Hello,

We run a drone racing club with a small shop, and we want our own folding racing tricopter: three rotors, flown through goggles from a camera in the nose. We expect to sell 200 a year, ready to fly.

Pilots walk to the course with the craft in a rucksack. With the propellers on, it must pack into 210 x 290 mm seen from above. In flight the whole craft, rotor discs included, must stay inside 430 x 430 mm to pass our gates. Flying mass is to be 400 g with the pack, and each rotor should give 7 N at full throttle. It must hold its heading and turn hard about the vertical axis.

It has to use what our members own: three-cell 11.1 V, 1300 mAh packs of 72 x 35 x 23 mm and 107 g with XT60 plugs, 6 x 4.5 inch propellers (152 mm across), and 5.8 GHz analogue goggles. Flight controllers must fit the usual 30.5 mm square hole pattern with M3 screws. The pack must change without taking the craft apart.

We fly in dry weather and land on tarmac and short grass, so keep the pack and whatever holds it at least 8 mm off the ground. Crashes are daily business. The pack must stay put when the nose stops at 50 g. If a front rotor clips a gate, the craft should give way and be set right by hand, and a knock on the tail should not ruin anything expensive.

Buyers expect the dark carbon look of this class. Parts should cost us no more than 260 dollars a craft, without pack, goggles and handset. How and where things are made is up to you.

Regards,
Club workshop

**Design reasoning**

**What the craft has to carry**

Three rotors at 7 N give 21 N. In hover at the 400 g target each lifts 1.3 N. The other load cases come from crashes: at 50 g the 107 g pack pushes forward with 0.107 x 50 x 9.81 = 52 N.

One load is easy to miss. A 3.6 g propeller 152 mm long has an inertia of about 6.9e-6 kg m², and the motor's bell and ring add 1.4e-6. At 25,500 rpm (2,670 rad/s), the unloaded speed and so an upper bound, that is 0.022 N m s of spin. Whatever turns a rotor quickly must fight it.

**Rotor spacing and the fold**

With 152 mm propellers, the 430 mm gate limit would allow 278 mm between the front rotors. That needs arms of about 99 mm, which bend twice as much as 77.5 mm ones, since (99/77.5)³ = 2.1. I take 77.5 mm arms on pivots 83 mm apart, which puts the front rotors 236 mm apart and the tail rotor 216 mm behind them. The front discs overlap the edges of the top plate, but pass about 19 mm above it.

A one-piece frame would be lighter and stiffer, but its front motors alone span more than the 210 mm bag width. So the front arms fold rearward by 71°, which brings the motor pads to 183 mm overall. The tail can stay rigid: from lens to arm end is 262 mm, with the tail propeller turned crosswise.

Each front arm lies directly under the top plate and turns on one M3 screw. A detent pin would lock it, but would also break or tear out in a gate strike. I use friction: a disc spring under the screw's conical washer clamps the arm between the plate and a steel washer with an estimated 360 N. It should slip at about 0.43 N m, six times the rotor's 0.07 N m peak torque, or 5.5 N pushed at the motor. A finger on the arm's root stops against a boss of the battery tray when open and against the nose standoff when folded.

**Arms and plates**

The tail arm is the hard case. It leaves the plate at y = 48 mm and carries its rotor at 152, a lever of 104 mm. Full thrust gives 0.73 N m, and tilting the rotor at a micro servo's 1,000° a second (17.5 rad/s) adds 0.022 x 17.5 = 0.39. On a 15 x 3 mm section (22.5 mm³) that is 50 MPa, against about 276 for 6061-T6. The beam alone bends 7 x 104³ / (3 x 69,000 x 33.75) = 1.1 mm. Phenolic laminate in the same section would bend about ten times as far.

Carbon sheet would take two fifths off the arms' weight at similar stiffness. The price aim decides against it: aluminium is cheap to laser-cut, and black anodising gives the look. The two plates need less stiffness, because standoffs hold them 30 mm apart. They are 1.5 mm phenolic laminate, dark, insulating and open to radio waves, and routed from sheet.

**Turning about the vertical axis**

Three rotors cannot balance their own torque. A vane in the tail's downwash would deflect only part of the stream and hang where the craft lands. I tilt the whole tail motor 40° each way. In hover that gives about 1.3 N x sin 40° x 0.144 m = 0.12 N m.

Bolting the motor to the servo's shaft would save parts, but would put 7 N on it about 25 mm out, plus the gyroscopic moment. Instead a rocker swings on a 3 mm ground pin in a hinge base, and the servo only turns it. The thrust line crosses the pin, so thrust asks nothing of the servo. Pitching the craft at 5 rad/s does: 0.022 x 5 = 0.11 N m, against 0.3 at stall and 0.1 continuous. That exceeds the continuous figure for a flip's 1.3 s; whether flips in a row overheat the servo is to be tested.

Between servo and rocker sits an acetal horn with two 2 mm necks. I estimate that they give at 0.6 to 0.9 N m, so that a knock on the tail should cost a horn and spare the gears, whose strength I don't know yet.

**Holding the pack**

On top of the frame the pack would lie open to knocks whenever the craft tumbles. Inside, it goes in from below through a 39 x 86.5 mm window. A tray hangs from the top plate, with skirts, a padded front stop and a rear lip, and a strap goes round tray and pack. The stop is 38.4 mm wide and 2 mm thick; 52 N at the pack's mid-height, 12.5 mm down, gives 25 MPa with the skirts' help ignored, against about 45 for PA12. Rubber feet 12 mm high leave 9.7 mm under the lapped strap.

The tray, hinge base, rocker and servo cradle are printed in PA12. If a mould costs 3,000 dollars, it adds 15 dollars a piece over a year's 200, and four moulds would take 60 of the 260 dollars. Printing leaves bores rough, so the hinge bores are reamed: 2.95 mm in the lugs, where the pin is fast, and 3.05 in the rocker.

The standoffs are turned from hexagon bar and the cone washers from round. The camera bracket is laser-cut and bent from 5052, which takes a 1 mm inside radius in 1 mm sheet.

**Motors, current and wires**

I buy 2204 outrunners of 2300 rpm/V. They give 4.15 mN m an ampere, so 0.05 N m at 12 A and 0.07 at 17 A. Three at 17 A draw 51 A, or 53 with the servo and electronics, within the XT60's 60 A. The 18 A speed controllers are taped under the arms. The tail stud is left-handed, because that rotor turns clockwise and drag must tighten its nut.

The power board runs round the tray, so none of its solder joints lies over the pack. Each speed controller has a 25 A fuse, and the video gear has its own 0.5 A fuse, so that a fault there leaves the controls alive. The front arms' wires pass behind the pivots and slacken when folded. The flight controller hangs on nylon screws in the middle, and the tail arm's root forks round it.

**Assembly and repair**

1. Build up each arm with its motor and speed controller. On the tail arm, fit the hinge, rocker, horn and servo.
2. Hang the flight controller under the top plate, then fit the tail arm, front arms and standoffs.
3. Screw up the tray. Three of its screws reach through as studs for the power board, whose lock nuts are reached by a nut driver through flutes in the skirts.
4. Plug in the speed controllers, servo and harness, close the bottom plate, which carries camera, receiver and transmitter, plug in their leads, pass the receiver's aerials up through the top plate and screw on the antenna. To open it again, take off the antenna, those two plugs and five screws, and draw the aerials out.
5. Strap in the pack with its plug out and fit the propellers; plug it in last, so that no motor can start under the fingers.

**Against the brief**

- Packed size 210 x 290 mm: met, 183 x 262 with the front blades fore and aft and the tail blades crosswise.
- Flying size 430 x 430 mm: met, 388 x 368.
- Mass 400 g: missed. I estimate 436 g, to be weighed. The aluminium arms, the tray and the feet are the price of cost, crash hold and ground clearance. Carbon would take about 24 g off the three arms' 60 g and still leave 412 g, at a higher price: would the club pay for that, or accept 436 g?
- 7 N a rotor: to be tested on a thrust stand.
- Heading and turning: to be tested in flight. A very fast pitch during a tilt can stall the servo. I therefore set the flight controller to cap the pitch rate at 5 rad/s, well below the 0.3 / 0.022 = 13.6 rad/s that stalls it, and those flights must confirm the value. That makes flips slower, about 1.3 s each.
- Pack, propellers, goggles: met. The tray leaves 36 x 72.5 mm for the 35 x 72 mm pack, the propellers sit on M5 studs and the transmitter sends on 5.8 GHz. The pack changes from below.
- 30.5 mm pattern: met by four 3.2 mm holes, but only for boards with a bare underside, as two of the tray's ribs lie 0.5 mm below. For others the tray must hang lower, and beyond 1.7 mm the feet must grow with it to keep the 8 mm.
- 8 mm off the ground: met, 9.7 with the feet unloaded. A 31 mm thick four-cell pack would leave only 1.7.
- Pack held at 50 g: the stop holds by calculation; the whole tray is to be drop-tested.
- Gate strike: slip torque to be tested. I estimate that 0.05 mm of wear leaves two thirds of it, so the pivots need checking. Past about 40° of fold a turning right propeller reaches the antenna's stalk, so the antenna must move out of its sweep.
- Tail knock: the horn's breaking torque is to be tested against the gears' strength; if they strip first, the necks must be thinner. The tail arm itself does not fold and can bend.
- Dark look: met on plates and arms.
- 260 dollars: not costed; a priced parts list is due before release. Sheet aluminium arms, laminate plates and printed parts without moulds serve it.
- 200 a year: about four craft a week, by processes that need no moulds. A first build must be timed to show whether the shop can assemble them.

design.py (build123d, millimetres) builds the pieces and their assembly, and ends with product, the parts list, where each made piece names the folder of its shop programs. Its other words: bodies: what moves as one, the first standing still; joins: how the copies of a body hold; joints: a tree, each at 0 in the pose drawn; after: joints that move first; holds_by: the pair that keeps a setting, or hand, or load; flexible: thin and springy; stops: copies that meet at the end of a range; cables: drawn only; order: each copy with the way it comes from, and how far; show: about six seconds of the product at work; yearly: how many are made in a year; spec: the ratings, loads, sizes and flows of such a product; drives: what moves each axis; balances: it walks, flies, swims or balances. Part 1 of 2:

FILE: design.py
"""Folding carbon racing tricopter. Nose toward -y, the craft's left toward +x."""
from math import asin, atan2, cos, degrees, hypot, radians, sin

from build123d import *


# ---------------------------------------------------------------- frame
LAMINATE, ALUMINIUM = "phenolic laminate", "aluminium 6061-T6"
BRACKET_ALLOY, ACETAL = "aluminium 5052-H32", "acetal (POM)"
PLATE_T, ARM_T, GAP = 1.5, 3, 30
BUTTON_H, WASHER_T = 1.65, 0.5
FOOT_D, FOOT_SOLE_D, FOOT_H, FOOT_THREAD = 10, 8, 12, 6  # rubber feet take the landing, and keep even a four-cell pack and its strap off the ground
Z_BOTTOM = FOOT_H
Z_DECK = Z_BOTTOM + PLATE_T
Z_UNDER = Z_DECK + GAP
Z_TOP = Z_UNDER + PLATE_T
Z_ARM = Z_UNDER - ARM_T
M3_CLEAR, M3_RUN, M3_CORE = 3.2, 3.1, 2.5
SIDES = (1, -1)  # left, right


def both(x, y):
    return [(x, y), (-x, y)]


NOSE_POST, PIVOT, TAIL_POST = (22.5, -78.5), (41.5, -52), (0, 36.5)
FRONT_HANGER, REAR_HANGER = (23, -38), (23, 10)
FC_PITCH = 30.5  # standard flight controller pattern, M3
FC_HOLES = both(FC_PITCH / 2, -FC_PITCH / 2) + both(FC_PITCH / 2, FC_PITCH / 2)
POSTS = both(*NOSE_POST) + both(*PIVOT) + [TAIL_POST]
HANGERS = both(*FRONT_HANGER) + both(*REAR_HANGER)
BRACKET_HOLES = both(8, -72.5)
FEET = both(27, -40) + both(9, 39)

# Outlines are corners (x, y, radius); a half runs from nose to tail on the left side.
TOP_HALF = [(0, -92.5, 58), (26.5, -82.5, 5), (31, -72, 1.5), (51, -63, 3), (48, -42, 30), (44, -16.5, 1.5), (37.5, -14.5, 1.5),
            (32, 9, 1.5), (27, 11.5, 1.5), (22.5, 32.5, 2), (15, 36, 1.5), (12.5, 48, 2)]
EYE = [(34.5, -54.5, 1.1), (8, -67, 2), (6, -74.5, 1.5), (17, -72.5, 15), (29.5, -66.5, 6)]
BROW = [(37.5, -36, 1.1), (13, -56, 1.5), (15, -59.5, 1.5), (25, -53, 20), (34.5, -45, 5)]
BOTTOM_HALF = [(0, -88, 110), (25.5, -83, 5), (36, -62, 6), (47, -56, 5), (41.5, -29, 30), (34.5, -5, 30), (26, 13, 15),
               (24.5, 33, 8), (12, 44.5, 6)]
BAY_W, BAY_FRONT, BAY_REAR, BAY_R = 39, -54, 32.5, 4  # battery window

POST_W, POST_LAND, POST_CHAMFER, POST_THREAD = 5.5, 5.3, 0.6, 9  # hexagon bar
ARM_POST_L = GAP - ARM_T - WASHER_T
HANGER_D, HANG, INSERT_D, INSERT_L = 8, 8, 4, 4  # bosses of the battery tray, with M3 heat-set inserts
CONE_D, CONE_TOP_D, CONE_H, CONE_FLOOR, CONE_BORE = 9.5, 6.8, 3.5, 0.6, 5.7
CONE_SECTION = [(CONE_TOP_D / 2, CONE_H), (CONE_D / 2, 0.3), (CONE_D / 2, 0)]
DISC_D, DISC_T, DISC_FREE, DISC_FITTED = 8, 0.5, 0.7, 0.55  # disc spring under each cone washer
Z_CONE = Z_TOP + DISC_FITTED

# ---------------------------------------------------------------- front arms, along x from the pivot, y toward the tail
ARM_L, ARM_SWEEP, PAD_R = 77.5, 9, 14
BEAM_W, BEAM_START, BEAM_SKEW = 15, 26, 3
LEAD_ANGLE = 150  # where the motor's leads leave
RELIEF_D = 8
FINGER_W, FINGER_L, FINGER_OFFSET, HUB_R = 4.5, 33.5, 6.25, 7.5  # the finger stops the arm open and folded


def bearing_from_pivot(post, post_d, way):
    """Direction of the left arm's finger when it lies against a post."""
    dx, dy = post[0] - PIVOT[0], post[1] - PIVOT[1]
    return degrees(atan2(dy, dx)) % 360 + degrees(asin((way * (FINGER_W + post_d) / 2 - FINGER_OFFSET) / hypot(dx, dy)))


FINGER_OPEN = bearing_from_pivot(FRONT_HANGER, HANGER_D, 1)
FOLD = bearing_from_pivot(NOSE_POST, POST_W, -1) - FINGER_OPEN

# ---------------------------------------------------------------- tail
TAIL_Y, TILT_POSE, TILT = 152, -8, 40
TAIL_HALF = [(0, 19, 0), (18.8, 19, 2), (18.8, 5.5, 2), (27, 5.5, 3), (26.3, 14, 8), (22, 30, 10), (11, 39, 10), (BEAM_W / 2, 48, 15),  # the root forks round the flight controller
             (BEAM_W / 2, 119, 6), (19, 133.5, 2), (14.5, 136, 1.2), (14.5, 162, 9), (7, 171, 6)]
PADDLE_W, PADDLE_TIE_Y = 29, 138.4
SERVO_W, SERVO_H, SERVO_AXIS, BOSS_D = 23, 12, 6, 9  # micro servo 23 x 12 x 27.5, lying on its side
SERVO_FRONT, SERVO_MID, SERVO_GEAR, SERVO_FACE, SERVO_BOSS = 99.5, 105, 117, 125, 127.5
LUG_Y, LUG_T, LUG_OUT = 120, 1.5, 4.6
LUG_HOLES = [(x, z) for x in (-SERVO_AXIS - 2.4, SERVO_W - SERVO_AXIS + 2.4) for z in (-3, 3)]
SERVO_TIE_Y, CRADLE_T, CRADLE_POST = 109.5, 1, 5
CRADLE_PEG, PEG_D, LIP_H = (0, 122), 2.8, 2.5  # the peg keeps the servo's spline in the horn
AXIS_H = CRADLE_T + SERVO_H / 2
Z_TILT = Z_UNDER + AXIS_H
SPLINE_D, SPLINE_ROOT, SPLINE_TEETH, SPLINE_PLAY = 5, 4.4, 20, 0.02  # 20-tooth micro servo spline
HORN_T, HORN_PIN, HORN_SPACER_D, HORN_SPACER_L = 2, (7.4, 3.9), 4.5, 6
HORN_HUB_R, HORN_EYE_R, HORN_NECK = 4.2, 2.6, 2
TAP_PILOT, TAP_CLEAR = 1.7, 2.4  # for 2.2 thread-forming screws
ROCKER_FOOT, ROCKER_T, ROCKER_FRONT, KNUCKLE_R, KNUCKLE_L = 6.5, 3, 15, 3.2, 16  # knuckle and lugs
PIN_GRIP, CLIP_ROOM = 24, 0.4  # from the pin's head to its groove; the printed base is shorter, so that the clip always finds its groove
HINGE_W, HINGE_L, HINGE_T, HINGE_PLAY, HINGE_SCREW_X = 21, PIN_GRIP - CLIP_ROOM, 2, 0.25, 7
HINGE_LUG_T = (HINGE_L - KNUCKLE_L) / 2 - HINGE_PLAY
SPINE_W, SPINE_H = 7.6, 3.3  # rib between the lugs
PIN_D, PIN_L, PIN_HEAD_D, PIN_HEAD_H = 3, 26, 5, 1  # ground hinge pin
LUG_BORE, KNUCKLE_BORE = PIN_D - 0.05, PIN_D + 0.05  # reamed: the pin is fast in the lugs, and the rocker turns on it
CLIP_T, CLIP_GROOVE, CLIP_PLAY = 0.6, 2.3, 0.05  # DIN 6799 2.3
HORN_Y = TAIL_Y - ROCKER_FRONT - HORN_SPACER_L - HORN_T
TIE_W, TIE_T = 2.5, 0.9

# ---------------------------------------------------------------- bought 2204 outrunner, z from its foot
MOTOR_R, BASE_H = 13.75, 3.4
MOUNT_HOLES = [(r * cos(radians(a)), r * sin(radians(a))) for r, a in ((8, 45), (9.5, 135), (8, 225), (9.5, 315))]  # M3 on the 16 x 19 cross
TUBE_TOP, SEAT_D = 12, 10.5
STATOR_D, STATOR_BORE, STATOR_H, STATOR_Z, TEETH = 22, 9, 4, 5.2, 12
BASE_VENT_R, BASE_VENT_W, BASE_VENT_ARC, NOTCH_W = 9.5, 4.6, 24, 5.5
LEAD_Z, LEAD_OUT = 2.2, 14.5
RING_Z, RING_H, RING_BORE = 3.9, 6.8, 25.5
MAGNETS, MAGNET_H, MAGNET_ARC, AIR_GAP, GLUE = 14, 5, 20, 0.25, 0.02
RIM_Z, SPIGOT_H = RING_Z + RING_H, 1
ROOF_Z, COLLAR_R, SEAT_Z = 13.2, 6.25, 17.3
VENTS, VENT_R, VENT_W, VENT_ARC = 5, 9.3, 5.6, 20
SHAFT_D, STUD_D, STUD_PITCH, PRESS = 3, 5, 0.8, 0.02  # M5 propeller stud
HUB_D, HUB_H, HUB_BORE, PROP_D = 13.5, 8, 5.05, 152
NUT_Z = SEAT_Z + HUB_H
STUD_TOP, THREAD_Z, SHAFT_END = NUT_Z + 6, NUT_Z - 1.5, -1.5
NUT_R, NUT_H, NUT_THREAD, NUT_DRILL, TOMMY_D, TOMMY_Z = 6, 12.5, 7, 8.2, 2, 10
NUT_FLANGE, NUT_CONE = 1, [(5.3, 1.6), (4.2, 7), (2, NUT_H)]
# Blade sections: radius, chord, pitch angle, thickness, shift toward the leading edge, rise.
BLADE = [(4.5, 8, 28, 3, 0, 0), (11, 11, 29, 2.4, -0.3, 0), (22, 16, 28, 1.8, -1, 0), (36, 18.5, 24, 1.5, -1.5, 0.3),
         (50, 17.5, 20, 1.2, -1.7, 0.7), (63, 14, 16, 1, -1.5, 1), (72, 10.5, 14, 0.8, -1.2, 1.2), (PROP_D / 2 - 0.2, 7, 13, 0.6, -0.8, 1.3)]
BLADE_POSE = {"left": -91, "right": -99, "tail": -96}
NUT_POSE = {"left": -45, "right": -35, "tail": 10}
BELL_POSE = {"left": 4, "right": 14, "tail": 30}

# Sections, as (radius, z).
JOURNAL_R = SHAFT_D / 2
BASE_SECTION = [(JOURNAL_R + 0.03, 0), (MOTOR_R - 1.2, 0), (MOTOR_R, 1.2), (MOTOR_R, BASE_H), (SEAT_D / 2, BASE_H), (SEAT_D / 2, STATOR_Z),
                (STATOR_BORE / 2, STATOR_Z), (STATOR_BORE / 2, TUBE_TOP), (JOURNAL_R + 0.03, TUBE_TOP)]
BELL_SECTION = [(11.75, RIM_Z - SPIGOT_H), (11.75, 11.4), (8.5, ROOF_Z), (STUD_D / 2, ROOF_Z), (STUD_D / 2, SEAT_Z), (COLLAR_R, SEAT_Z), (COLLAR_R, 15.5),
                (MOTOR_R, 12), (MOTOR_R, RIM_Z), (RING_BORE / 2, RIM_Z), (RING_BORE / 2, RIM_Z - SPIGOT_H)]
SHAFT_SECTION = [(0, SHAFT_END), (JOURNAL_R, SHAFT_END), (JOURNAL_R, -0.7), (3, -0.7), (3, -0.1), (JOURNAL_R, -0.1), (JOURNAL_R, TUBE_TOP + 0.1), (3.25, TUBE_TOP + 0.1),
                 (3.25, ROOF_Z), (STUD_D / 2, ROOF_Z), (STUD_D / 2, STUD_TOP - 0.5), (STUD_D / 2 - 0.5, STUD_TOP), (0, STUD_TOP)]

# ---------------------------------------------------------------- electrics
FC_SIZE, FC_T, FC_DROP, NYLON_SPACER_D = 36, 1.2, 3.5, 5
NYLON_SCREW_L, NUT_M, THIN_NUT_M = 8, 2.4, 1.5
Z_FC = Z_UNDER - FC_DROP - FC_T
BATTERY, BATTERY_Y, PAD_T = (35, 72, 23), -5, 1  # a four-cell pack, 31 thick, stands out through the window
BATTERY_FRONT, BATTERY_REAR = BATTERY_Y - BATTERY[1] / 2, BATTERY_Y + BATTERY[1] / 2
STRAP_W, STRAP_T, STRAP_Y, STRAP_LAP, STRAP_CHANNEL = 15, 1, -2, 31, 1.7
TRAY_T, TRAY_RIB, TRAY_PLAY, NUT_POCKET, POCKET_FLOOR = 1.4, 1.2, 0.5, 7, 0.85
SKIRT_T, SKIRT_H, GUSSET_L, STOP_T, STOP_H, TRAY_LIP_T, TRAY_LIP_H = 1.2, 6, 15, 2, 18, 1.5, 4
TRAY_X = BATTERY[0] / 2 + TRAY_PLAY + SKIRT_T
TRAY_FRONT, TRAY_REAR = BATTERY_FRONT - PAD_T - STOP_T, BATTERY_REAR + TRAY_PLAY + TRAY_LIP_T
Z_TRAY = Z_FC - STRAP_CHANNEL - TRAY_T
Z_BATTERY = Z_TRAY - PAD_T - BATTERY[2]
PDB_T, PDB_PLAY, PIN_TAIL = 1.6, 0.3, 3
Z_PDB = Z_UNDER - HANG - PDB_T
PDB_X, PDB_FRONT, PDB_BACK = 38, -52.5, 44.5
PDB_INNER, PDB_BAR, PDB_TAB = TRAY_X + PDB_PLAY, TRAY_FRONT - PDB_PLAY, TRAY_REAR + PDB_PLAY
PDB_HANGERS, DRIVER_ROOM = HANGERS[:3], 8.4  # room for a 5.5 nut driver at the board's lock nuts
USB_AT = (43.5, -8)
PDB_OUTLINE = [(-PDB_X, -47.5, 2), (-29, PDB_FRONT, 3), (29, PDB_FRONT, 3), (PDB_X, -47.5, 2), (PDB_X, -14.5, 1), (USB_AT[0], -14.5, 1), (USB_AT[0], 14.5, 2), (33, 15.8, 3), (27, 20, 3),
               (27, 33, 2), (29.5, 36, 2), (29.5, PDB_BACK, 1), (4, PDB_BACK, 1), (4, PDB_TAB, 1), (PDB_INNER, PDB_TAB, 0.6), (PDB_INNER, 6, 1), (24, 6, 1), (24, -11, 1),
               (PDB_INNER, -11, 1), (PDB_INNER, PDB_BAR, 0.6), (-PDB_INNER, PDB_BAR, 0.6), (-PDB_INNER, -30.8, 1), (-PDB_X, -30.8, 1)]
# Board sockets: their origin is between the pins, and the mouth faces +y.
XT60_AT, XT60_PITCH, XT60_HOLE, XT60_SLOT = (35, 0), 7.2, 2.7, (1.7, 0.6)  # XT60PW battery socket
XT60_W, XT60_H, XT60_BACK, XT60_MOUTH, XT60_NOSE, XT60_GRIP = 15.5, 8.2, 2.15, 16.35, 7.5, 8
XT60_PINS, XT60_LUGS = both(XT60_PITCH / 2, 0), both(6.75, 6)
FRONT_FEED, TAIL_FEED, MR30_PITCH, MR30_HOLE, MR30_LUG_HOLE = (29.5, -39), (12, 35.6), 3.5, 1.9, 1  # MR30PW sockets for the speed controllers
MR30_W, MR30_H, MR30_BACK, MR30_SHOULDER, MR30_NOSE, MR30_PLUG_L = 11.5, 5.3, 4, 8.05, 6.1, 14
MR30_PINS, MR30_LUGS = [(k * MR30_PITCH, 0) for k in (1, 0, -1)], both(6.5, 5)  # plus, minus, signal
HEADER_X, HEADER_PITCH, HEADER_PIN, HEADER_TAIL, HEADER_HOLE = 25, 2.54, 0.64, 4.04, 1  # 2.54 mm servo header and JR plug
HEADER_PIN_L, SERVO_PLUG_W, SERVO_PLUG_L = 6, 7.9, 14
HEADER_PINS = [(k * HEADER_PITCH, -HEADER_TAIL) for k in (-1, 0, 1)]
SH_H, SH_DEPTH, SH_SETBACK, PLUG_OUT = 2.9, 4.25, 0.7, 1.8  # JST SH plugs, 1 mm pitch
HARNESS_PINS, HARNESS_Y, RECEIVER_PINS, VIDEO_PINS, LEAD_X = 12, -22.5, 4, 2, 23
ESC, ESC_AT, TAIL_ESC_Y, WRAP_L, WRAP_T = (24, 12, 3.6), 23, 90, 11, 0.2
TAPE_PAD = (8, 20, PAD_T)
VTX, VTX_AT, SMA_Z, SMA_D = (8, 27, 23), (-37, -16.5), 19, 6.35  # SMA 1/4-36
VTX_SOCKET, VTX_SOCKET_Y, VTX_SOCKET_Z, VTX_TIE_Y = (3, 9, 6), -3, 19, -26
RECEIVER, RECEIVER_AT = (15, 26, 5), (28, -22)
STALK_Y, STALK_D, STALK_H, COVER_D, COVER_H, COVER_T = 23, 3.6, 37, 32, 19, 0.6
CAMERA, CAMERA_AT, CAMERA_TILT = (28, 12, 22), (0, -61, Z_DECK + 14.5), 10
HOLDER_D, HOLDER_L, HOLDER_SEAT, LENS_D, LENS_L = 14, 12, 3, 15.5, 11
LENS_THREAD, LOCK_RING_T = 12, 2  # M12 x 0.5; the ring locks the focus
BRACKET_T, BRACKET_R, CHEEK_W, CHEEK_HOLE, TONGUE_W, TONGUE_Y = 1, 1, 10, 2.3, 24, -76
UP, DOWN = (Align.CENTER, Align.CENTER, Align.MIN), (Align.CENTER, Align.CENTER, Align.MAX)


# ---------------------------------------------------------------- sketches
def mirrored(half):
    return [c for c in half if c[0] or c[2]] + [(-x, y, r) for x, y, r in reversed(half) if x]


def outline(corners):
    """A closed sketch through corners (x, y, radius)."""
    with BuildSketch() as s:
        Polygon(*[c[:2] for c in corners], align=None)
        if s.faces()[0].normal_at().Z < 0:
            Polygon(*[c[:2] for c in reversed(corners)], align=None, mode=Mode.REPLACE)
        for x, y, r in corners:
            if r:
                fillet(s.vertices().sort_by_distance((x, y, 0))[0], r)
    return s.sketch


def section(points):
    """A half section through points (radius, z), to revolve about z."""
    return Plane.XZ * outline([(r, z, 0) for r, z in points])


def polar(r, angle, across=0):
    return (r * cos(radians(angle)) - across * sin(radians(angle)), r * sin(radians(angle)) + across * cos(radians(angle)))


def kidney(radius, width, arc):
    with BuildSketch() as s:
        SlotArc(Edge.make_circle(radius, start_angle=-arc / 2, end_angle=arc / 2), width)
    return s.sketch


def spline_points(play=0):
    return [polar((SPLINE_ROOT if k % 2 else SPLINE_D) / 2 + play, k * 180 / SPLINE_TEETH) for k in range(2 * SPLINE_TEETH)]


def band(points, thickness):
    """The section of a band drawn round points (x, z)."""
    inner = outline([(x, z, 0) for x, z in points])
    with BuildSketch() as s:
        add(inner)
        offset(amount=thickness)
        add(inner, mode=Mode.SUBTRACT)
    return Plane.XZ * s.sketch


# ---------------------------------------------------------------- frame
def make_top_plate():
    with BuildPart() as p:
        with BuildSketch():
            add(outline(mirrored(TOP_HALF)))
            for slot in (EYE, BROW):
                for side in SIDES:
                    add(outline([(side * x, y, r) for x, y, r in slot]), mode=Mode.SUBTRACT)
        extrude(amount=PLATE_T)
        with Locations(*POSTS, *HANGERS, *FC_HOLES):
            Hole(M3_CLEAR / 2)
    return p.part


def make_bottom_plate():
    with BuildPart() as p:
        with BuildSketch():
            add(outline(mirrored(BOTTOM_HALF)))
            with Locations((0, (BAY_FRONT + BAY_REAR) / 2)):
                RectangleRounded(BAY_W, BAY_REAR - BAY_FRONT, BAY_R, mode=Mode.SUBTRACT)
        extrude(amount=PLATE_T)
        with Locations(*POSTS, *BRACKET_HOLES, *FEET, (VTX_AT[0] + (VTX[0] + TIE_T) / 2, VTX_TIE_Y)):
            Hole(M3_CLEAR / 2)
    return p.part


def make_front_arm():
    """The left arm; turned over, it is the right one."""

    def finger(along, edge, r):
        return (*polar(along, FINGER_OPEN + ARM_SWEEP, FINGER_OFFSET + edge * FINGER_W / 2), r)

    def beam(along, edge, r):
        x, y = polar(along, -BEAM_SKEW, edge * BEAM_W / 2)
        return (BEAM_START + x, y, r)

    corners = [finger(FINGER_L, -1, 2), finger(FINGER_L, 1, 2), finger(0, 1, 12), (12, -6.5, 20), beam(0, -1, 0), beam(ARM_L - BEAM_START, -1, 0), beam(ARM_L - BEAM_START, 1, 0), beam(0, 1, 1.5),
               (21.5, 12.5, 1.5), (9, 12.5, 2), (3, HUB_R, 3), (-9, 6, 3), finger(21, -1, 3)]
    with BuildPart() as p:
        with BuildSketch() as s:
            add(outline(corners))
            with Locations((ARM_L, 0)):
                Circle(PAD_R)
            fillet([v for v in s.vertices() if ARM_L - PAD_R < v.X < ARM_L], 12)
            with Locations(Location((ARM_L, 0, 0), LEAD_ANGLE + 45)), PolarLocations(8.75, 4):
                SlotCenterToCenter(1.5, M3_CLEAR, mode=Mode.SUBTRACT)  # 16 x 19 motor cross, either way round
            with Locations((ARM_L, 0)):
                Circle(RELIEF_D / 2, mode=Mode.SUBTRACT)
        extrude(amount=ARM_T)
        Hole(M3_RUN / 2)
    return p.part


TAIL_HOLES = [TAIL_POST, *both(*REAR_HANGER), CRADLE_PEG, *both(HINGE_SCREW_X, TAIL_Y)]


def make_tail_arm():
    with BuildPart() as p:
        extrude(outline(mirrored(TAIL_HALF)), ARM_T)
        with Locations(*TAIL_HOLES):
            Hole(M3_CLEAR / 2)
    return p.part


def standoff(length):
    land = POST_LAND / 2
    with BuildPart() as p:
        with BuildSketch():
            RegularPolygon(POST_W / 2, 6, major_radius=False)
        extrude(amount=length)
        revolve(section([(0, 0), (land, 0), (land + POST_CHAMFER, POST_CHAMFER), (land + POST_CHAMFER, length - POST_CHAMFER), (land, length), (0, length)]), Axis.Z, mode=Mode.INTERSECT)
        Hole(M3_CORE / 2)
        with Locations((0, 0, POST_THREAD / 2), (0, 0, length - POST_THREAD / 2)):
            Cylinder(1.5, POST_THREAD, mode=Mode.SUBTRACT)
    return p.part


def make_nose_standoff():
    return standoff(GAP)


def make_arm_standoff():
    return standoff(ARM_POST_L)


def sleeve(d, bore, length):
    with BuildPart() as p:
        Cylinder(d / 2, length, align=UP)
        Hole(bore / 2)
    return p.part


def make_battery_tray():
    """It hangs from the top plate, holds the pack on all sides and carries the power board round it. z = 0 is the underside of its floor."""
    length, middle = TRAY_REAR - TRAY_FRONT, (TRAY_FRONT + TRAY_REAR) / 2
    seat = Z_PDB + PDB_T - Z_TRAY
    with BuildPart() as p:
        with Locations((0, middle, 0)):
            Box(2 * TRAY_X, length, TRAY_T, align=UP)
        with BuildSketch():  # cross ribs; the strap runs between the rear two
            with Locations((0, FRONT_HANGER[1]), (0, REAR_HANGER[1])):
                Rectangle(2 * FRONT_HANGER[0], HANGER_D)
            with Locations((0, STRAP_Y - STRAP_W / 2 - TRAY_PLAY)):
                Rectangle(2 * TRAY_X, SKIRT_T, align=(Align.CENTER, Align.MAX))
        extrude(amount=TRAY_T + TRAY_RIB)
        with BuildSketch(Plane.XY.offset(POCKET_FLOOR)):  # room for the flight controller's nuts
            with Locations(*FC_HOLES):
                Circle(NUT_POCKET / 2)
            with GridLocations(FC_PITCH + NUT_POCKET, FC_PITCH, 2, 2):
                Rectangle(NUT_POCKET, NUT_POCKET)
        extrude(amount=TRAY_T + TRAY_RIB, mode=Mode.SUBTRACT)
        skirt = outline([(TRAY_FRONT, 0, 0), (TRAY_FRONT, -STOP_H, 0), (BATTERY_FRONT, -STOP_H, 0), (BATTERY_FRONT + GUSSET_L, -SKIRT_H, 6), (TRAY_REAR, -SKIRT_H, 1.5), (TRAY_REAR, 0, 0)])
        for side in SIDES:
            extrude(Plane.YZ.offset(side * (TRAY_X - SKIRT_T / 2)) * skirt, SKIRT_T / 2, both=True)
        with Locations((0, TRAY_FRONT + STOP_T / 2, 0)):
            Box(2 * TRAY_X, STOP_T, STOP_H, align=DOWN)  # stops the pack in a nose-in crash
        with Locations((0, TRAY_REAR - TRAY_LIP_T / 2, 0)):
            Box(2 * TRAY_X, TRAY_LIP_T, TRAY_LIP_H, align=DOWN)
        for hanger, top in ((FRONT_HANGER, Z_UNDER), (REAR_HANGER, Z_ARM)):
            with Locations(*[(x, y, seat) for x, y in both(*hanger)]):
                Cylinder(HANGER_D / 2, top - Z_TRAY - seat, align=UP)
        with Locations(*HANGERS):
            Hole(INSERT_D / 2)
        with Locations(*[(x, y, seat) for x, y in PDB_HANGERS]):
            Cylinder(DRIVER_ROOM / 2, STOP_H, align=DOWN, mode=Mode.SUBTRACT)  # flutes in the skirts for the nut driver
    return p.part


def make_foot():
    """Its origin is on the bottom plate's underside."""
    with BuildPart() as p:
        revolve(Plane.XZ * outline([(0, -FOOT_H, 0), (FOOT_SOLE_D / 2, -FOOT_H, 1), (FOOT_D / 2, 0, 0), (0, 0, 0)]), Axis.Z)
        Hole(1.5, FOOT_THREAD)
    return p.part


def make_disc_spring():
    """At its free height; the pivot screw presses it to DISC_FITTED."""
    with BuildPart() as p:
        revolve(section([(M3_CLEAR / 2, DISC_FREE - DISC_T), (DISC_D / 2, 0), (DISC_D / 2, DISC_T), (M3_CLEAR / 2, DISC_FREE)]), Axis.Z)
    return p.part


def make_cone_washer():
    with BuildPart() as p:
        revolve(section([(0, CONE_H), *CONE_SECTION, (0, 0)]), Axis.Z)
        with Locations((0, 0, CONE_H)):
            CounterBoreHole(M3_CLEAR / 2, CONE_BORE / 2, CONE_H - CONE_FLOOR)
    return p.part


def bracket_tongue():
    front = TONGUE_Y - CAMERA_AT[1]
    return outline([(-TONGUE_W / 2, front, 2), (TONGUE_W / 2, front, 2), (TONGUE_W / 2, 0, 0), (-TONGUE_W / 2, 0, 0)])


def make_camera_bracket():
    """Its origin is on the deck, under the camera's pivot."""
    half, high = CAMERA[0] / 2 + BRACKET_T, CAMERA_AT[2] - Z_DECK
    with BuildPart() as p:
        with BuildSketch(Plane.XZ):
            add(outline([(-half, 0, BRACKET_R + BRACKET_T), (half, 0, BRACKET_R + BRACKET_T), (half, high, 0), (-half, high, 0)]))
            add(outline([(BRACKET_T - half, BRACKET_T, BRACKET_R), (half - BRACKET_T, BRACKET_T, BRACKET_R), (half - BRACKET_T, high, 0), (BRACKET_T - half, high, 0)]), mode=Mode.SUBTRACT)
        extrude(amount=CHEEK_W / 2, both=True)
        with Locations(*[(s * (half - BRACKET_T / 2), 0, high) for s in SIDES]):
            Cylinder(CHEEK_W / 2, BRACKET_T, rotation=(0, 90, 0))
            Cylinder(CHEEK_HOLE / 2, BRACKET_T, rotation=(0, 90, 0), mode=Mode.SUBTRACT)
        extrude(bracket_tongue(), BRACKET_T)
        with Locations(*[(x, y - CAMERA_AT[1]) for x, y in BRACKET_HOLES]):
            Hole(M3_CLEAR / 2)
    return p.part


# ---------------------------------------------------------------- tail tilt; origins lie on the tilt axis
def make_hinge_base():
    with BuildPart() as p:
        with BuildSketch(Plane.XY.offset(-AXIS_H)):
            RectangleRounded(HINGE_W, HINGE_L, 3)
        extrude(amount=HINGE_T)
        with Locations((0, 0, -AXIS_H)):
            Box(SPINE_W, HINGE_L, SPINE_H, align=UP)
        for side in SIDES:
            with BuildSketch(Plane.XZ.offset(side * HINGE_L / 2)):
                Circle(KNUCKLE_R)
                Polygon((-KNUCKLE_R, 0), (-KNUCKLE_R - 1, HINGE_T - AXIS_H), (KNUCKLE_R + 1, HINGE_T - AXIS_H), (KNUCKLE_R, 0), align=None)
            extrude(amount=-side * HINGE_LUG_T)
        Cylinder(LUG_BORE / 2, HINGE_L, rotation=(90, 0, 0), mode=Mode.SUBTRACT)
        with Locations(*both(HINGE_SCREW_X, 0)):
            Hole(M3_CLEAR / 2)
    return p.part


def make_rocker():
    under = ROCKER_FOOT - ROCKER_T
    with BuildPart() as p:
        with BuildSketch(Plane.XY.offset(under)):
            Circle(MOTOR_R)
            Rectangle(2 * HORN_PIN[0] + 5, ROCKER_FRONT, align=(Align.CENTER, Align.MAX))
        extrude(amount=ROCKER_T)
        with BuildSketch(Plane.XZ):
            Circle(KNUCKLE_R)
            Rectangle(2 * KNUCKLE_R, under, align=(Align.CENTER, Align.MIN))
        extrude(amount=KNUCKLE_L / 2, both=True)
        with BuildSketch(Plane.XZ.offset(ROCKER_FRONT)), Locations(*both(*HORN_PIN)):
            Circle(2.4)
        extrude(amount=-5)
        with BuildSketch(Plane.XZ.offset(ROCKER_FRONT)), Locations(*both(*HORN_PIN)):
            Circle(TAP_PILOT / 2)
        extrude(amount=-5.8, mode=Mode.SUBTRACT)
        Cylinder(KNUCKLE_BORE / 2, KNUCKLE_L, rotation=(90, 0, 0), mode=Mode.SUBTRACT)
        with Locations(*[(x, y, under) for x, y in MOUNT_HOLES]):
            Cylinder(3.05, 2 * under, align=DOWN, mode=Mode.SUBTRACT)  # room for the motor screws' heads
            Hole(M3_CLEAR / 2)
        with Locations((0, 0, ROCKER_FOOT)):
            Hole(RELIEF_D / 2, 2)
    return p.part


def make_servo_cradle():
    """Lips and a peg locate it on the boom, and a cable tie holds it down."""
    right, left, floor = -SERVO_AXIS - LUG_OUT, SERVO_W - SERVO_AXIS + LUG_OUT, -AXIS_H
    rear = LUG_Y + LUG_T + CRADLE_POST
    with BuildPart() as p:
        extrude(Plane.XY.offset(floor) * outline([(-9, SERVO_FRONT, 1), (SERVO_W - SERVO_AXIS, SERVO_FRONT, 1), (SERVO_W - SERVO_AXIS, SERVO_GEAR - 3, 0), (left, LUG_Y, 0),
                                                  (left, rear, 0), (right, rear, 0), (right, LUG_Y, 0), (-9, SERVO_GEAR, 0)]), CRADLE_T)
        with Locations(*[(x, rear - CRADLE_POST / 2, floor) for x in (right + 2.15, left - 2.15)]):
            Box(4.3, CRADLE_POST, CRADLE_T + SERVO_H, align=UP)
        with BuildSketch(Plane.XZ.offset(-rear)):  # a wall ties the posts together, round the servo's boss
            with Locations(((left + right) / 2, floor)):
                Rectangle(left - right, CRADLE_T + SERVO_H, align=(Align.CENTER, Align.MIN))
            with Locations((0, SERVO_H / 4)):
                SlotCenterToCenter(SERVO_H / 2, BOSS_D + 0.6, rotation=90, mode=Mode.SUBTRACT)
        extrude(amount=rear - SERVO_FACE - 0.25)
        with Locations(*[(s * (BEAM_W / 2 + 0.85), SERVO_FRONT + 4, floor) for s in SIDES]):
            Box(1.3, 6, LIP_H, align=DOWN)
        with Locations((*CRADLE_PEG, floor)):
            Cylinder(PEG_D / 2, LIP_H, align=DOWN)
        with BuildSketch(Plane.XZ.offset(-rear)), Locations(*LUG_HOLES):
            Circle(TAP_PILOT / 2)
        extrude(amount=CRADLE_POST, mode=Mode.SUBTRACT)
    return p.part


def make_drive_horn():
    """Flat on xy; y is up when it is fitted. In a crash its necks give at 0.6 to 0.9 N m, twice the stall torque or more, and spare the servo's gears."""
    reach, rise = hypot(*HORN_PIN), degrees(atan2(HORN_PIN[1], HORN_PIN[0]))
    with BuildPart() as p:
        with BuildSketch() as s:
            Circle(HORN_HUB_R)
            with Locations(*both(*HORN_PIN)):
                Circle(HORN_EYE_R)
            with Locations(Rot(0, 0, rise), Rot(0, 0, 180 - rise)):
                Rectangle(reach, HORN_NECK, align=(Align.MIN, Align.CENTER))
            fillet([v for edge in s.edges().filter_by(GeomType.LINE) for v in edge.vertices()], 0.6)
            Polygon(*spline_points(SPLINE_PLAY), align=None, mode=Mode.SUBTRACT)
        extrude(amount=HORN_T)
        with Locations(*both(*HORN_PIN)):
            Hole(TAP_CLEAR / 2)
    return p.part


def make_horn_spacer():
    return sleeve(HORN_SPACER_D, TAP_CLEAR, HORN_SPACER_L)


def make_tilt_pin():
    """Its origin is under the head; the shank points to -z."""
    r, groove = PIN_D / 2, CLIP_GROOVE / 2
    near, far = -PIN_GRIP, -PIN_GRIP - CLIP_T - CLIP_PLAY
    with BuildPart() as p:
        revolve(section([(0, -PIN_L), (r - 0.4, -PIN_L), (r, 0.4 - PIN_L), (r, far), (groove, far), (groove, near), (r, near), (r, 0),
                         (PIN_HEAD_D / 2, 0), (PIN_HEAD_D / 2, PIN_HEAD_H), (0, PIN_HEAD_H)]), Axis.Z)
    return p.part


def servo_shell(start, end):
    with BuildPart() as p:
        with BuildSketch(Plane.XZ.offset(-start)), Locations((SERVO_W / 2 - SERVO_AXIS, 0)):
            RectangleRounded(SERVO_W, SERVO_H, 1)
        extrude(amount=start - end)
    return p.part


def make_servo_gear_case():
    with BuildPart() as p:
        add(servo_shell(SERVO_GEAR, SERVO_FACE))
        with BuildSketch(Plane.XZ.offset(-LUG_Y)):
            with Locations((SERVO_W / 2 - SERVO_AXIS, 0)):
                RectangleRounded(SERVO_W + 2 * LUG_OUT, SERVO_H, 1)
            with Locations(*LUG_HOLES):
                Circle(TAP_CLEAR / 2, mode=Mode.SUBTRACT)
        extrude(amount=-LUG_T)
        with BuildSketch(Plane.XZ.offset(-SERVO_FACE)):
            Circle(BOSS_D / 2)
        extrude(amount=SERVO_FACE - SERVO_BOSS)
        with BuildSketch(Plane.XZ.offset(-SERVO_BOSS)):
            Circle(SPLINE_D / 2 + 0.03)
        extrude(amount=7, mode=Mode.SUBTRACT)
        with BuildSketch(Plane.XZ.offset(4.45 - SERVO_BOSS)):
            Circle(4.8)
        extrude(amount=2.6, mode=Mode.SUBTRACT)
    return p.part


def make_servo_output():
    with BuildPart() as p:
        with BuildSketch(Plane.XZ.offset(7 - SERVO_BOSS)):
            Circle(SPLINE_D / 2)
        extrude(amount=-7.5)
        with BuildSketch(Plane.XZ.offset(7 - SERVO_BOSS)):
            Circle(4.6)  # output gear
        extrude(amount=-2.5)
        with BuildSketch(Plane.XZ.offset(-SERVO_BOSS - 0.5)):
            Polygon(*spline_points(), align=None)
        extrude(amount=SERVO_BOSS - HORN_Y - HORN_T)
    return p.part


def cable_tie(points, head):
    with BuildPart() as p:
        extrude(band(points, TIE_T), TIE_W / 2, both=True)
        with Locations((head[0], 0, head[1])):
            Box(3.6, 4.4, 4.6)
    return p.part


def make_servo_tie():
    left, top, low = SERVO_W - SERVO_AXIS, SERVO_H / 2, -AXIS_H - ARM_T
    return cable_tie([(-SERVO_AXIS, top), (-9, -top), (-9, -AXIS_H), (-BEAM_W / 2, low), (BEAM_W / 2, low), (left, -AXIS_H), (left, top)], (left + 1.9, 0))


def make_lead_tie():
    half = PADDLE_W / 2
    return cable_tie([(-half, ARM_T), (-half, 0), (4, -1.7), (10, -1.7), (half, 0), (half, ARM_T)], (-half - 1.9, -2.4))


def make_transmitter_tie():
    """Round the transmitter and the edge of the bottom plate; its origin is under the transmitter's middle, on the deck."""
    half, top = VTX[0] / 2, PAD_T + VTX[2]
    return cable_tie([(-half, top), (-half, -PLATE_T), (half, -PLATE_T), (half, top)], (half + 1.9, 6))


# ---------------------------------------------------------------- motor
def make_motor_base():
    with BuildPart() as p:
        revolve(section(BASE_SECTION), Axis.Z)
        with Locations(*MOUNT_HOLES):
            Hole(1.5)
        with BuildSketch(), PolarLocations(0, 4):
            add(kidney(BASE_VENT_R, BASE_VENT_W, BASE_VENT_ARC))
        extrude(amount=BASE_H, mode=Mode.SUBTRACT)
        with Locations((BASE_VENT_R, 0, 0)):
            Box(MOTOR_R, NOTCH_W, BASE_H, align=(Align.MIN, Align.CENTER, Align.MIN), mode=Mode.SUBTRACT)  # lead exit
    return p.part


def make_stator_core():
    with BuildPart() as p:
        with BuildSketch(Plane.XY.offset(STATOR_Z)):
            Circle(STATOR_D / 2)
            Circle(STATOR_D / 2 - 0.8, mode=Mode.SUBTRACT)
            with PolarLocations(STATOR_D / 2, TEETH, 180 / TEETH):
                Rectangle(3, 1.3, mode=Mode.SUBTRACT)
            with PolarLocations(8, TEETH):
                Rectangle(5, 1.5)
            Circle(5.9)
            Circle(STATOR_BORE / 2, mode=Mode.SUBTRACT)
        extrude(amount=STATOR_H)
    return p.part


def make_winding():
    middle = STATOR_Z + STATOR_H / 2
    with BuildPart() as coil:
        for r, wide, high in ((6.1, 2.9, 6), (9.8, 4.8, 6.8)):
            with BuildSketch(Plane.YZ.offset(r)), Locations((0, middle)):
                RectangleRounded(wide, high, wide * 0.35)
        loft()
        with Locations((8, 0, middle)):
            Box(5, 1.5, STATOR_H, mode=Mode.SUBTRACT)
    with BuildPart() as p:
        with PolarLocations(0, TEETH):
            add(coil.part)
        revolve(section([(5.6, 3.9), (6.7, 3.9), (6.7, 4.8), (5.6, 4.8)]), Axis.Z)  # crossovers
        extrude(Plane.XZ * outline([(8.4, 4.4, 0), (8.4, LEAD_Z - 0.8, 1), (LEAD_OUT, LEAD_Z - 0.8, 0), (LEAD_OUT, LEAD_Z + 0.8, 0),
                                    (9.7, LEAD_Z + 0.8, 0.4), (9.7, 4.4, 0)]), 2.3, both=True)  # sleeved tails
    return p.part


def make_flux_ring():
    """With its magnets."""
    inner, outer, top = STATOR_D / 2 + AIR_GAP, RING_BORE / 2, RING_H - SPIGOT_H
    with BuildPart() as magnet:
        revolve(section([(inner, top - MAGNET_H), (outer, top - MAGNET_H), (outer, top), (inner, top)]), Axis.Z, MAGNET_ARC)
    with BuildPart() as p:
        add(sleeve(2 * MOTOR_R, RING_BORE, RING_H))
        with PolarLocations(0, MAGNETS):
            add(magnet.part)
    return p.part


def make_bell():
    with BuildPart() as p:
        revolve(section(BELL_SECTION), Axis.Z)
        with BuildSketch(Plane.XY.offset(RIM_Z)), PolarLocations(0, VENTS):
            add(kidney(VENT_R, VENT_W, VENT_ARC))
        extrude(amount=SEAT_Z - RIM_Z, mode=Mode.SUBTRACT)
    return p.part


def make_motor_shaft():
    with BuildPart() as p:
        revolve(section(SHAFT_SECTION), Axis.Z)
    return p.part


def make_cone_nut():
    with BuildPart() as p:
        with BuildSketch(Plane.XZ):
            with BuildLine():
                Polyline(NUT_CONE[-1], (0, NUT_H), (0, 0), (NUT_R, 0), (NUT_R, NUT_FLANGE), NUT_CONE[0])
                ThreePointArc(*NUT_CONE)
            make_face()
        revolve(axis=Axis.Z)
        Cylinder(STUD_D / 2, NUT_THREAD, align=UP, mode=Mode.SUBTRACT)
        Cylinder(2.1, NUT_DRILL, align=UP, mode=Mode.SUBTRACT)
        with Locations((0, 0, TOMMY_Z)):
            Cylinder(TOMMY_D / 2, 2 * NUT_R, rotation=(90, 0, 0), mode=Mode.SUBTRACT)
    return p.part


def make_tail_shaft():
    # The tail rotor turns clockwise, so its stud and nut are left-handed
    return make_motor_shaft()


def make_tail_cone_nut():
    return make_cone_nut()


def propeller(hand):
    """hand 1 lifts when it turns anticlockwise from above."""
    with BuildPart() as blade:
        for r, chord, angle, thick, shift, rise in BLADE:
            with BuildSketch(Plane.YZ.offset(r)), Locations(Location((hand * shift, HUB_H / 2 + rise, 0), hand * angle)):
                with BuildLine():
                    nose, tail = (hand * chord / 2, 0), (-hand * chord / 2, 0)
                    heel = (tail[0], -0.25)
                    Spline(tail, (-hand * chord * 0.15, thick * 0.62), (hand * chord * 0.2, thick * 0.75), (hand * chord * 0.43, thick * 0.4), nose)
                    Spline(nose, (hand * chord * 0.4, -thick * 0.25), (0, -thick * 0.2), heel)
                    Line(heel, tail)
                face = make_face(mode=Mode.PRIVATE)
                add(face)
        loft()
    with BuildPart() as p:
        Cylinder(HUB_D / 2, HUB_H, align=UP)
        with PolarLocations(0, 2):
            add(blade.part)
        Hole(HUB_BORE / 2)
    return p.part


# ---------------------------------------------------------------- boards and bought electrics
def make_flight_controller():
    with BuildPart() as p:
        with BuildSketch():
            RectangleRounded(FC_SIZE, FC_SIZE, 2.75)
        extrude(amount=FC_T)
        with Locations(*FC_HOLES):
            Hole(M3_CLEAR / 2)
    return p.part


def spots(place, points):
    """Where a socket's pins meet its board."""
    return [tuple((place * Pos(x, y)).position)[:2] for x, y in points]


def make_power_board():
    """It runs round the battery tray, so that no copper or solder joint lies over the pack."""
    holes = [(PDB_HANGERS, M3_CLEAR), (spots(SOCKET, XT60_PINS), XT60_HOLE), (spots(HEADER, HEADER_PINS), HEADER_HOLE),
             *[(spots(feed, MR30_PINS), MR30_HOLE) for feed in FEEDS], *[(spots(feed, MR30_LUGS), MR30_LUG_HOLE) for feed in FEEDS]]
    with BuildPart() as p:
        with BuildSketch():
            add(outline(PDB_OUTLINE))
            with Locations(*spots(SOCKET, XT60_LUGS)):
                SlotOverall(*XT60_SLOT, rotation=90, mode=Mode.SUBTRACT)
        extrude(amount=PDB_T)
        for places, d in holes:
            with Locations(*places):
                Hole(d / 2)
    return p.part


def pad(w, l, t):
    with BuildPart() as p:
        with BuildSketch():
            RectangleRounded(w, l, 2)
        extrude(amount=t)
    return p.part


def make_battery_pad():
    return pad(BATTERY[0] - 1, BATTERY[1], PAD_T)


def make_stop_pad():
    return pad(BATTERY[0] - 1, STOP_H - 2 * PAD_T, PAD_T)


def make_tape_pad():
    return pad(*TAPE_PAD)


def block(size, r):
    with BuildPart() as p:
        Box(*size, align=UP)
        fillet(p.edges(), r)
    return p.part


def make_strap():
    """Round the pack and the tray; its ends lap under the pack."""
    half, skirt, top = BATTERY[0] / 2, Z_TRAY - SKIRT_H - Z_BATTERY, Z_TRAY + TRAY_T - Z_BATTERY
    with BuildPart() as p:
        extrude(band([(-half, 0), (half, 0), (TRAY_X, skirt), (TRAY_X, top), (-TRAY_X, top), (-TRAY_X, skirt)], STRAP_T), STRAP_W / 2, both=True)
        with Locations((0, 0, -STRAP_T)):
            Box(STRAP_LAP, STRAP_W, STRAP_T, align=DOWN)
    return p.part


def keyed_shell(width, height, start, end, wall=0):
    """A plug's body along y, lying on z = 0, with two corners cut off so that it goes in one way only."""
    w, low, high, key = width / 2 - wall, wall, height - wall, height / 3 - 0.6 * wall
    corners = [(-w, low + key), (key - w, low), (w, low), (w, high), (key - w, high), (-w, high - key)]
    with BuildPart() as p:
        extrude(Plane.XZ.offset(-start) * outline([(x, z, 0) for x, z in corners]), end - start, dir=(0, 1, 0))
    return p.part


def bent_pins(places, d, back, height):
    """They leave a socket's back at half its height, and go down through the board."""
    with BuildPart() as p:
        with Locations(*[(x, y, -PIN_TAIL) for x, y in places]):
            Cylinder(d / 2, PIN_TAIL + height / 2, align=UP)
        with Locations(*[(x, y - d / 2 - 0.1, height / 2) for x, y in places]):
            Box(d + 0.2, back + d / 2 + 0.1, d, align=(Align.CENTER, Align.MIN, Align.CENTER))
    return p.part


def make_battery_socket():
    with BuildPart() as p:
        add(keyed_shell(XT60_W, XT60_H, XT60_BACK, XT60_MOUTH))
        add(keyed_shell(XT60_W, XT60_H, XT60_MOUTH - XT60_NOSE, XT60_MOUTH, 1), mode=Mode.SUBTRACT)
        add(bent_pins(XT60_PINS, XT60_HOLE - 0.2, XT60_BACK, XT60_H))
        with Locations(*[(x, y, -PIN_TAIL) for x, y in XT60_LUGS]):
            Box(0.4, 1.3, PIN_TAIL + XT60_H / 2, align=UP)  # anchor lugs
    return p.part


def make_battery_plug():
    with BuildPart() as p:
        add(keyed_shell(XT60_W, XT60_H, XT60_MOUTH - XT60_NOSE, XT60_MOUTH, 1 - PRESS))
        add(keyed_shell(XT60_W, XT60_H, XT60_MOUTH, XT60_MOUTH + XT60_GRIP))
    return p.part


def make_feed_socket():
    with BuildPart() as p:
        add(keyed_shell(MR30_W, MR30_H, MR30_BACK, MR30_SHOULDER))
        add(keyed_shell(MR30_W, MR30_H, MR30_SHOULDER, MR30_SHOULDER + MR30_NOSE, 0.6))
        add(bent_pins(MR30_PINS, MR30_HOLE - 0.2, MR30_BACK, MR30_H))
        with Locations(*[(x, y, -PIN_TAIL) for x, y in MR30_LUGS]):
            Cylinder(MR30_LUG_HOLE / 2 - 0.1, PIN_TAIL + MR30_H / 2, align=UP)  # anchor lugs
        with Locations((0, MR30_LUGS[0][1], MR30_H / 2)):
            Box(2 * MR30_LUGS[0][0] + MR30_LUG_HOLE, MR30_LUG_HOLE, 0.6)
    return p.part


def make_feed_plug():
    with BuildPart() as p:
        add(keyed_shell(MR30_W, MR30_H, MR30_SHOULDER, MR30_SHOULDER + MR30_PLUG_L))
        add(keyed_shell(MR30_W, MR30_H, MR30_SHOULDER, MR30_SHOULDER + MR30_NOSE, 0.6 + PRESS), mode=Mode.SUBTRACT)
    return p.part


def small_socket(pins):
    """Its origin is on the board, under the mouth, which faces +y."""
    with BuildPart() as p:
        Box(pins + 2, SH_DEPTH, SH_H, align=(Align.CENTER, Align.MAX, Align.MIN))
        with Locations((0, 0, SH_H / 2)):
            Box(pins + 1, 6, SH_H - 1, mode=Mode.SUBTRACT)
    return p.part


def small_plug(pins):
    with BuildPart() as p, Locations((0, 0, SH_H / 2)):
        Box(pins + 1 + 2 * PRESS, 3, SH_H - 1, align=(Align.CENTER, Align.MAX, Align.CENTER))
        Box(pins + 2, PLUG_OUT, SH_H - 0.4, align=(Align.CENTER, Align.MIN, Align.CENTER))
    return p.part


def make_servo_header():
    """Its origin is on the board, under the face from which the pins point to +y."""
    with BuildPart() as p:
        Box(3 * HEADER_PITCH, HEADER_PITCH, HEADER_PITCH, align=(Align.CENTER, Align.MAX, Align.MIN))
        with Locations((0, -HEADER_TAIL, HEADER_PITCH / 2)), GridLocations(HEADER_PITCH, 0, 3, 1):
            Box(HEADER_PIN, HEADER_TAIL + HEADER_PIN_L, HEADER_PIN, align=(Align.CENTER, Align.MIN, Align.CENTER))
            Box(HEADER_PIN, HEADER_PIN, HEADER_PITCH / 2 + PIN_TAIL, align=DOWN)
    return p.part


def make_servo_plug():
    along = (Align.CENTER, Align.MIN, Align.CENTER)
    with BuildPart() as p, Locations((0, 0, HEADER_PITCH / 2)):
        Box(SERVO_PLUG_W, SERVO_PLUG_L, HEADER_PITCH, align=along)
        with GridLocations(HEADER_PITCH, 0, 3, 1):
            Box(HEADER_PIN - PRESS, HEADER_PIN_L + 1, HEADER_PIN - PRESS, align=along, mode=Mode.SUBTRACT)
    return p.part

def make_wrap():
    """Along y, round a beam whose underside is at z = 0 and the controller beneath it."""
    w, e = BEAM_W / 2, ESC[1] / 2
    with BuildPart() as p:
        extrude(band([(-w, ARM_T), (-w, 0), (-e, 1 - ESC[2]), (0.8 - e, -ESC[2]), (e - 0.8, -ESC[2]), (e, 1 - ESC[2]), (w, 0), (w, ARM_T)], WRAP_T), WRAP_L / 2, both=True)
    return p.part


def make_transmitter():
    with BuildPart() as p:
        add(block(VTX, 1))
        with BuildSketch(Plane.XZ.offset(-VTX[1] / 2)), Locations((0, SMA_Z)):
            Circle(SMA_D / 2)
        extrude(amount=-10)
    return p.part


def make_transmitter_socket():
    """With the plug for supply and camera in it."""
    with BuildPart() as p:
        Box(*VTX_SOCKET)
        with Locations((-VTX_SOCKET[0] / 2, 2 - VTX_SOCKET[1] / 2, 0)):
            Box(0.6, 0.4, VTX_SOCKET[2], mode=Mode.SUBTRACT)  # seam between plug and socket
    return p.part


def make_antenna():
    """Its origin is on the transmitter's rear face, on the SMA axis."""
    with BuildPart() as p:
        with BuildSketch(Plane.XZ.offset(-5)):
            RegularPolygon(4, 6, major_radius=False)
        extrude(amount=-8)
        with BuildSketch(Plane.XZ.offset(-13)):
            Circle(2.8)
        extrude(amount=13 - STALK_Y)
        with BuildSketch(Plane.XZ.offset(-5)):
            Circle(SMA_D / 2)
        extrude(amount=-5, mode=Mode.SUBTRACT)
        with Locations((0, STALK_Y, 0)):
            Box(7, 7, 7)
            Cylinder(2.3, 8, align=UP)
            Cylinder(STALK_D / 2, STALK_H + 7, align=UP)
        with Locations((0, STALK_Y, STALK_H + 5)):
            Cylinder(2.6, 4)
        with BuildPart(mode=Mode.PRIVATE) as lobe:
            with BuildLine() as wire:
                FilletPolyline((1, 0, 0), (13.5, -2, -2), (12.5, 5.5, 4), (5, 11, 10.5), (0, 1, 1), radius=2)
            with BuildSketch(Plane(wire.line @ 0, z_dir=wire.line % 0)):
                Circle(0.4)
            sweep(path=wire.line)
        with Locations((0, STALK_Y, STALK_H + 5)), PolarLocations(0, 4):
            add(lobe.part)
    return p.part


def make_antenna_cover():
    r, t = COVER_D / 2, COVER_T
    with BuildPart() as p:
        revolve(Plane.XZ * outline([(STALK_D / 2, 0, 0), (r, 0, 2), (r, COVER_H, 4), (0, COVER_H, 0), (0, COVER_H - t, 0), (r - t, COVER_H - t, 4 - t),
                                    (r - t, t, 2 - t), (STALK_D / 2 + 1, t, 0), (STALK_D / 2 + 1, 2.5, 0), (STALK_D / 2, 2.5, 0)]), Axis.Z)
    return p.part


def make_camera():
    with BuildPart() as p:
        Box(*CAMERA)
        fillet(p.edges().filter_by(Axis.Y), 2)
        with Locations(*both(CAMERA[0] / 2 - 2, 0)):
            Cylinder(1, 4, rotation=(0, 90, 0), mode=Mode.SUBTRACT)
        with BuildSketch(Plane.XZ.offset(CAMERA[1] / 2)):
            Circle(HOLDER_D / 2 + GLUE)
        extrude(amount=-HOLDER_SEAT, mode=Mode.SUBTRACT)
    return p.part


def make_lens():
    """M12 lens, along z from the mouth of its holder."""
    r = LENS_D / 2
    with BuildPart() as p:
        revolve(section([(0, -7), (LENS_THREAD / 2, -7), (LENS_THREAD / 2, LENS_L - 6), (r, LENS_L - 4.5), (r, LENS_L), (r - 0.8, LENS_L), (r - 0.8, LENS_L - 1.2), (0, LENS_L - 1.2)]), Axis.Z)
    return p.part


def make_lens_glass():
    with BuildPart() as p:
        Cylinder(LENS_D / 2 - 0.8 - GLUE, 1, align=UP)
    return p.part


# ---------------------------------------------------------------- standard parts
def screw(head, d, length, key=0, point=0):
    """head: its section from the rim upward. key: hexagon socket; without one, a cross recess."""
    top = head[-1][1]
    tip = (0.2, -length) if point else (d / 2 - d / 8, -length)
    with BuildPart() as p:
        revolve(Plane.XZ * outline([(0, -length, 0), (*tip, 0), (d / 2, (point or d / 8) - length, 0), (d / 2, 0, 0), (head[0][0], 0, 0), *head, (0, top, 0)]), Axis.Z)
        with BuildSketch(Plane.XY.offset(top)):
            if key:
                RegularPolygon(key / 2, 6, major_radius=False)
            else:
                Rectangle(d * 0.9, d * 0.22)
                Rectangle(d * 0.22, d * 0.9)
        extrude(amount=-0.55 * top, mode=Mode.SUBTRACT)
    return p.part


def button_screw(length):
    return screw([(2.85, 0.3, 0), (2.3, 1.2, 1.9), (1.25, BUTTON_H, 0)], 3, length, key=2)


def nut(height, lock=False):
    with BuildPart() as p:
        with BuildSketch():
            RegularPolygon(2.75, 6, major_radius=False)
        extrude(amount=height)
        if lock:
            revolve(Plane.XZ * outline([(0, height, 0), (2.6, height, 0), (2.6, 4, 0.5), (0, 4, 0)]), Axis.Z)
        Hole(1.5)
    return p.part


def make_clip():
    with BuildPart() as p:
        with BuildSketch():
            Circle(3)
            Circle(CLIP_GROOVE / 2, mode=Mode.SUBTRACT)
            Polygon((0, -0.95), (1, -0.95), (3, -1.6), (3, 1.6), (1, 0.95), (0, 0.95), align=None, mode=Mode.SUBTRACT)
        extrude(amount=CLIP_T)
    return p.part


def make_insert():
    with BuildPart() as p:
        Cylinder(INSERT_D / 2, INSERT_L, align=DOWN)
        Hole(1.5)
    return p.part


# ---------------------------------------------------------------- places
FLIP = Rot(180, 0, 0)
ARM = {s: Pos(s * PIVOT[0], PIVOT[1], Z_ARM) * Rot(0, 0, 90 - s * (90 + ARM_SWEEP)) for s in SIDES}  # on each arm's underside
BEAM = [ARM[s] * Pos(BEAM_START, 0) * Rot(0, 0, -s * BEAM_SKEW) * Pos(ESC_AT, 0) * Rot(0, 0, -90) for s in SIDES] + [Pos(0, TAIL_ESC_Y, Z_ARM)]
TILT_AXIS = Pos(0, 0, Z_TILT)
TILTED = TILT_AXIS * Rot(0, TILT_POSE, 0)
ROCKER = TILTED * Pos(0, TAIL_Y)
ROTORS = ("left", "right", "tail")
MOTOR = [ARM[s] * Pos(ARM_L, 0, ARM_T) * Rot(0, 0, s * LEAD_ANGLE) for s in SIDES] + [ROCKER * Pos(0, 0, ROCKER_FOOT)]
SPINDLE = [Pos(m.position) for m in MOTOR[:2]] + [MOTOR[2]]
BELL = [m * Rot(0, 0, BELL_POSE[n]) for m, n in zip(SPINDLE, ROTORS)]
PROP = [m * Pos(0, 0, SEAT_Z) * Rot(0, 0, BLADE_POSE[n]) for m, n in zip(SPINDLE, ROTORS)]
NUT = [m * Pos(0, 0, NUT_Z) * Rot(0, 0, NUT_POSE[n]) for m, n in zip(SPINDLE, ROTORS)]
EYE_LINE = Pos(*CAMERA_AT) * Rot(-CAMERA_TILT, 0, 0)
LENS = EYE_LINE * Pos(0, -CAMERA[1] / 2) * Rot(90, 0, 0)
TRANSMITTER = Pos(*VTX_AT, Z_DECK + PAD_T)
SMA = TRANSMITTER * Pos(0, VTX[1] / 2, SMA_Z)
VTX_PLUG = TRANSMITTER * Pos(-(VTX[0] + VTX_SOCKET[0]) / 2, VTX_SOCKET_Y, VTX_SOCKET_Z)


def under_board(x, y, facing):
    """A socket on the power board's underside, its mouth turned so many degrees from aft."""
    return Pos(x, y, Z_PDB) * Rot(0, 0, facing) * Rot(0, 180, 0)


# Every mouth faces out of the frame, and the battery plug's grip stands clear of both plates.
SOCKET, HEADER = under_board(*XT60_AT, 0), under_board(HEADER_X, PDB_BACK, 0)
FEEDS = [under_board(s * FRONT_FEED[0], FRONT_FEED[1], -90 * s) for s in SIDES] + [under_board(*TAIL_FEED, 0)]
HARNESS_SOCKETS = {"flight": Pos(0, SH_SETBACK - FC_SIZE / 2, Z_FC + FC_T) * Rot(0, 0, 180), "power": under_board(PDB_X - SH_SETBACK, HARNESS_Y, -90)}
RECEIVER_SOCKET, VIDEO_SOCKET = (under_board(s * LEAD_X, PDB_FRONT + SH_SETBACK, 180) for s in SIDES)
ALONG_Y = Rot(90, 0, 0)  # a screw's shank then points to +y

if __name__ == "__main__":
    front_arm, nose_standoff, arm_standoff = make_front_arm(), make_nose_standoff(), make_arm_standoff()
    cone_washer, disc_spring, horn_spacer, foot, insert = make_cone_washer(), make_disc_spring(), make_horn_spacer(), make_foot(), make_insert()
    motor_base, stator_core, winding, flux_ring = make_motor_base(), make_stator_core(), make_winding(), make_flux_ring()
    bell, motor_shaft, cone_nut, front_propeller = make_bell(), make_motor_shaft(), make_cone_nut(), propeller(1)
    motor_screw, frame_screw, hinge_screw, hanger_screw = button_screw(6), button_screw(8), button_screw(10), button_screw(16)
    pivot_screw = screw([(2.75, 2.7, 0), (2.5, 3, 0)], 3, 12, key=2.5)
    nylon_screw = screw([(2.8, 2.4, 1.3)], 3, NYLON_SCREW_L)
    camera_screw = screw([(2, 1.6, 0.8)], 2, 4)
    servo_screw, horn_screw = (screw([(2.1, 1.8, 0.8)], 2.2, length, point=1.75) for length in (6.5, 13))
    lock_nut, nylon_nut, washer, nylon_spacer = nut(NUT_M, lock=True), nut(THIN_NUT_M), sleeve(7, M3_CLEAR, WASHER_T), sleeve(NYLON_SPACER_D, 3, FC_DROP)
    controller, wrap, tape_pad = block((ESC[1], ESC[0], ESC[2]), 1.5), make_wrap(), make_tape_pad()
    harness_socket, harness_plug, feed_socket, feed_plug = small_socket(HARNESS_PINS), small_plug(HARNESS_PINS), make_feed_socket(), make_feed_plug()

    assembly = Compound(children=[
        Pos(0, 0, Z_UNDER) * make_top_plate(),  # Top plate-1
        Pos(0, 0, Z_BOTTOM) * make_bottom_plate(),  # Bottom plate-1
        ARM[1] * front_arm,  # Front arm-1
        ARM[-1] * Pos(0, 0, ARM_T) * FLIP * front_arm,  # Front arm-2
        Pos(0, 0, Z_ARM) * make_tail_arm(),  # Tail arm-1
        *[Pos(x, y, Z_DECK) * Rot(0, 0, s * (FINGER_OPEN + FOLD)) * nose_standoff for s, (x, y) in zip(SIDES, POSTS)],  # Nose standoff
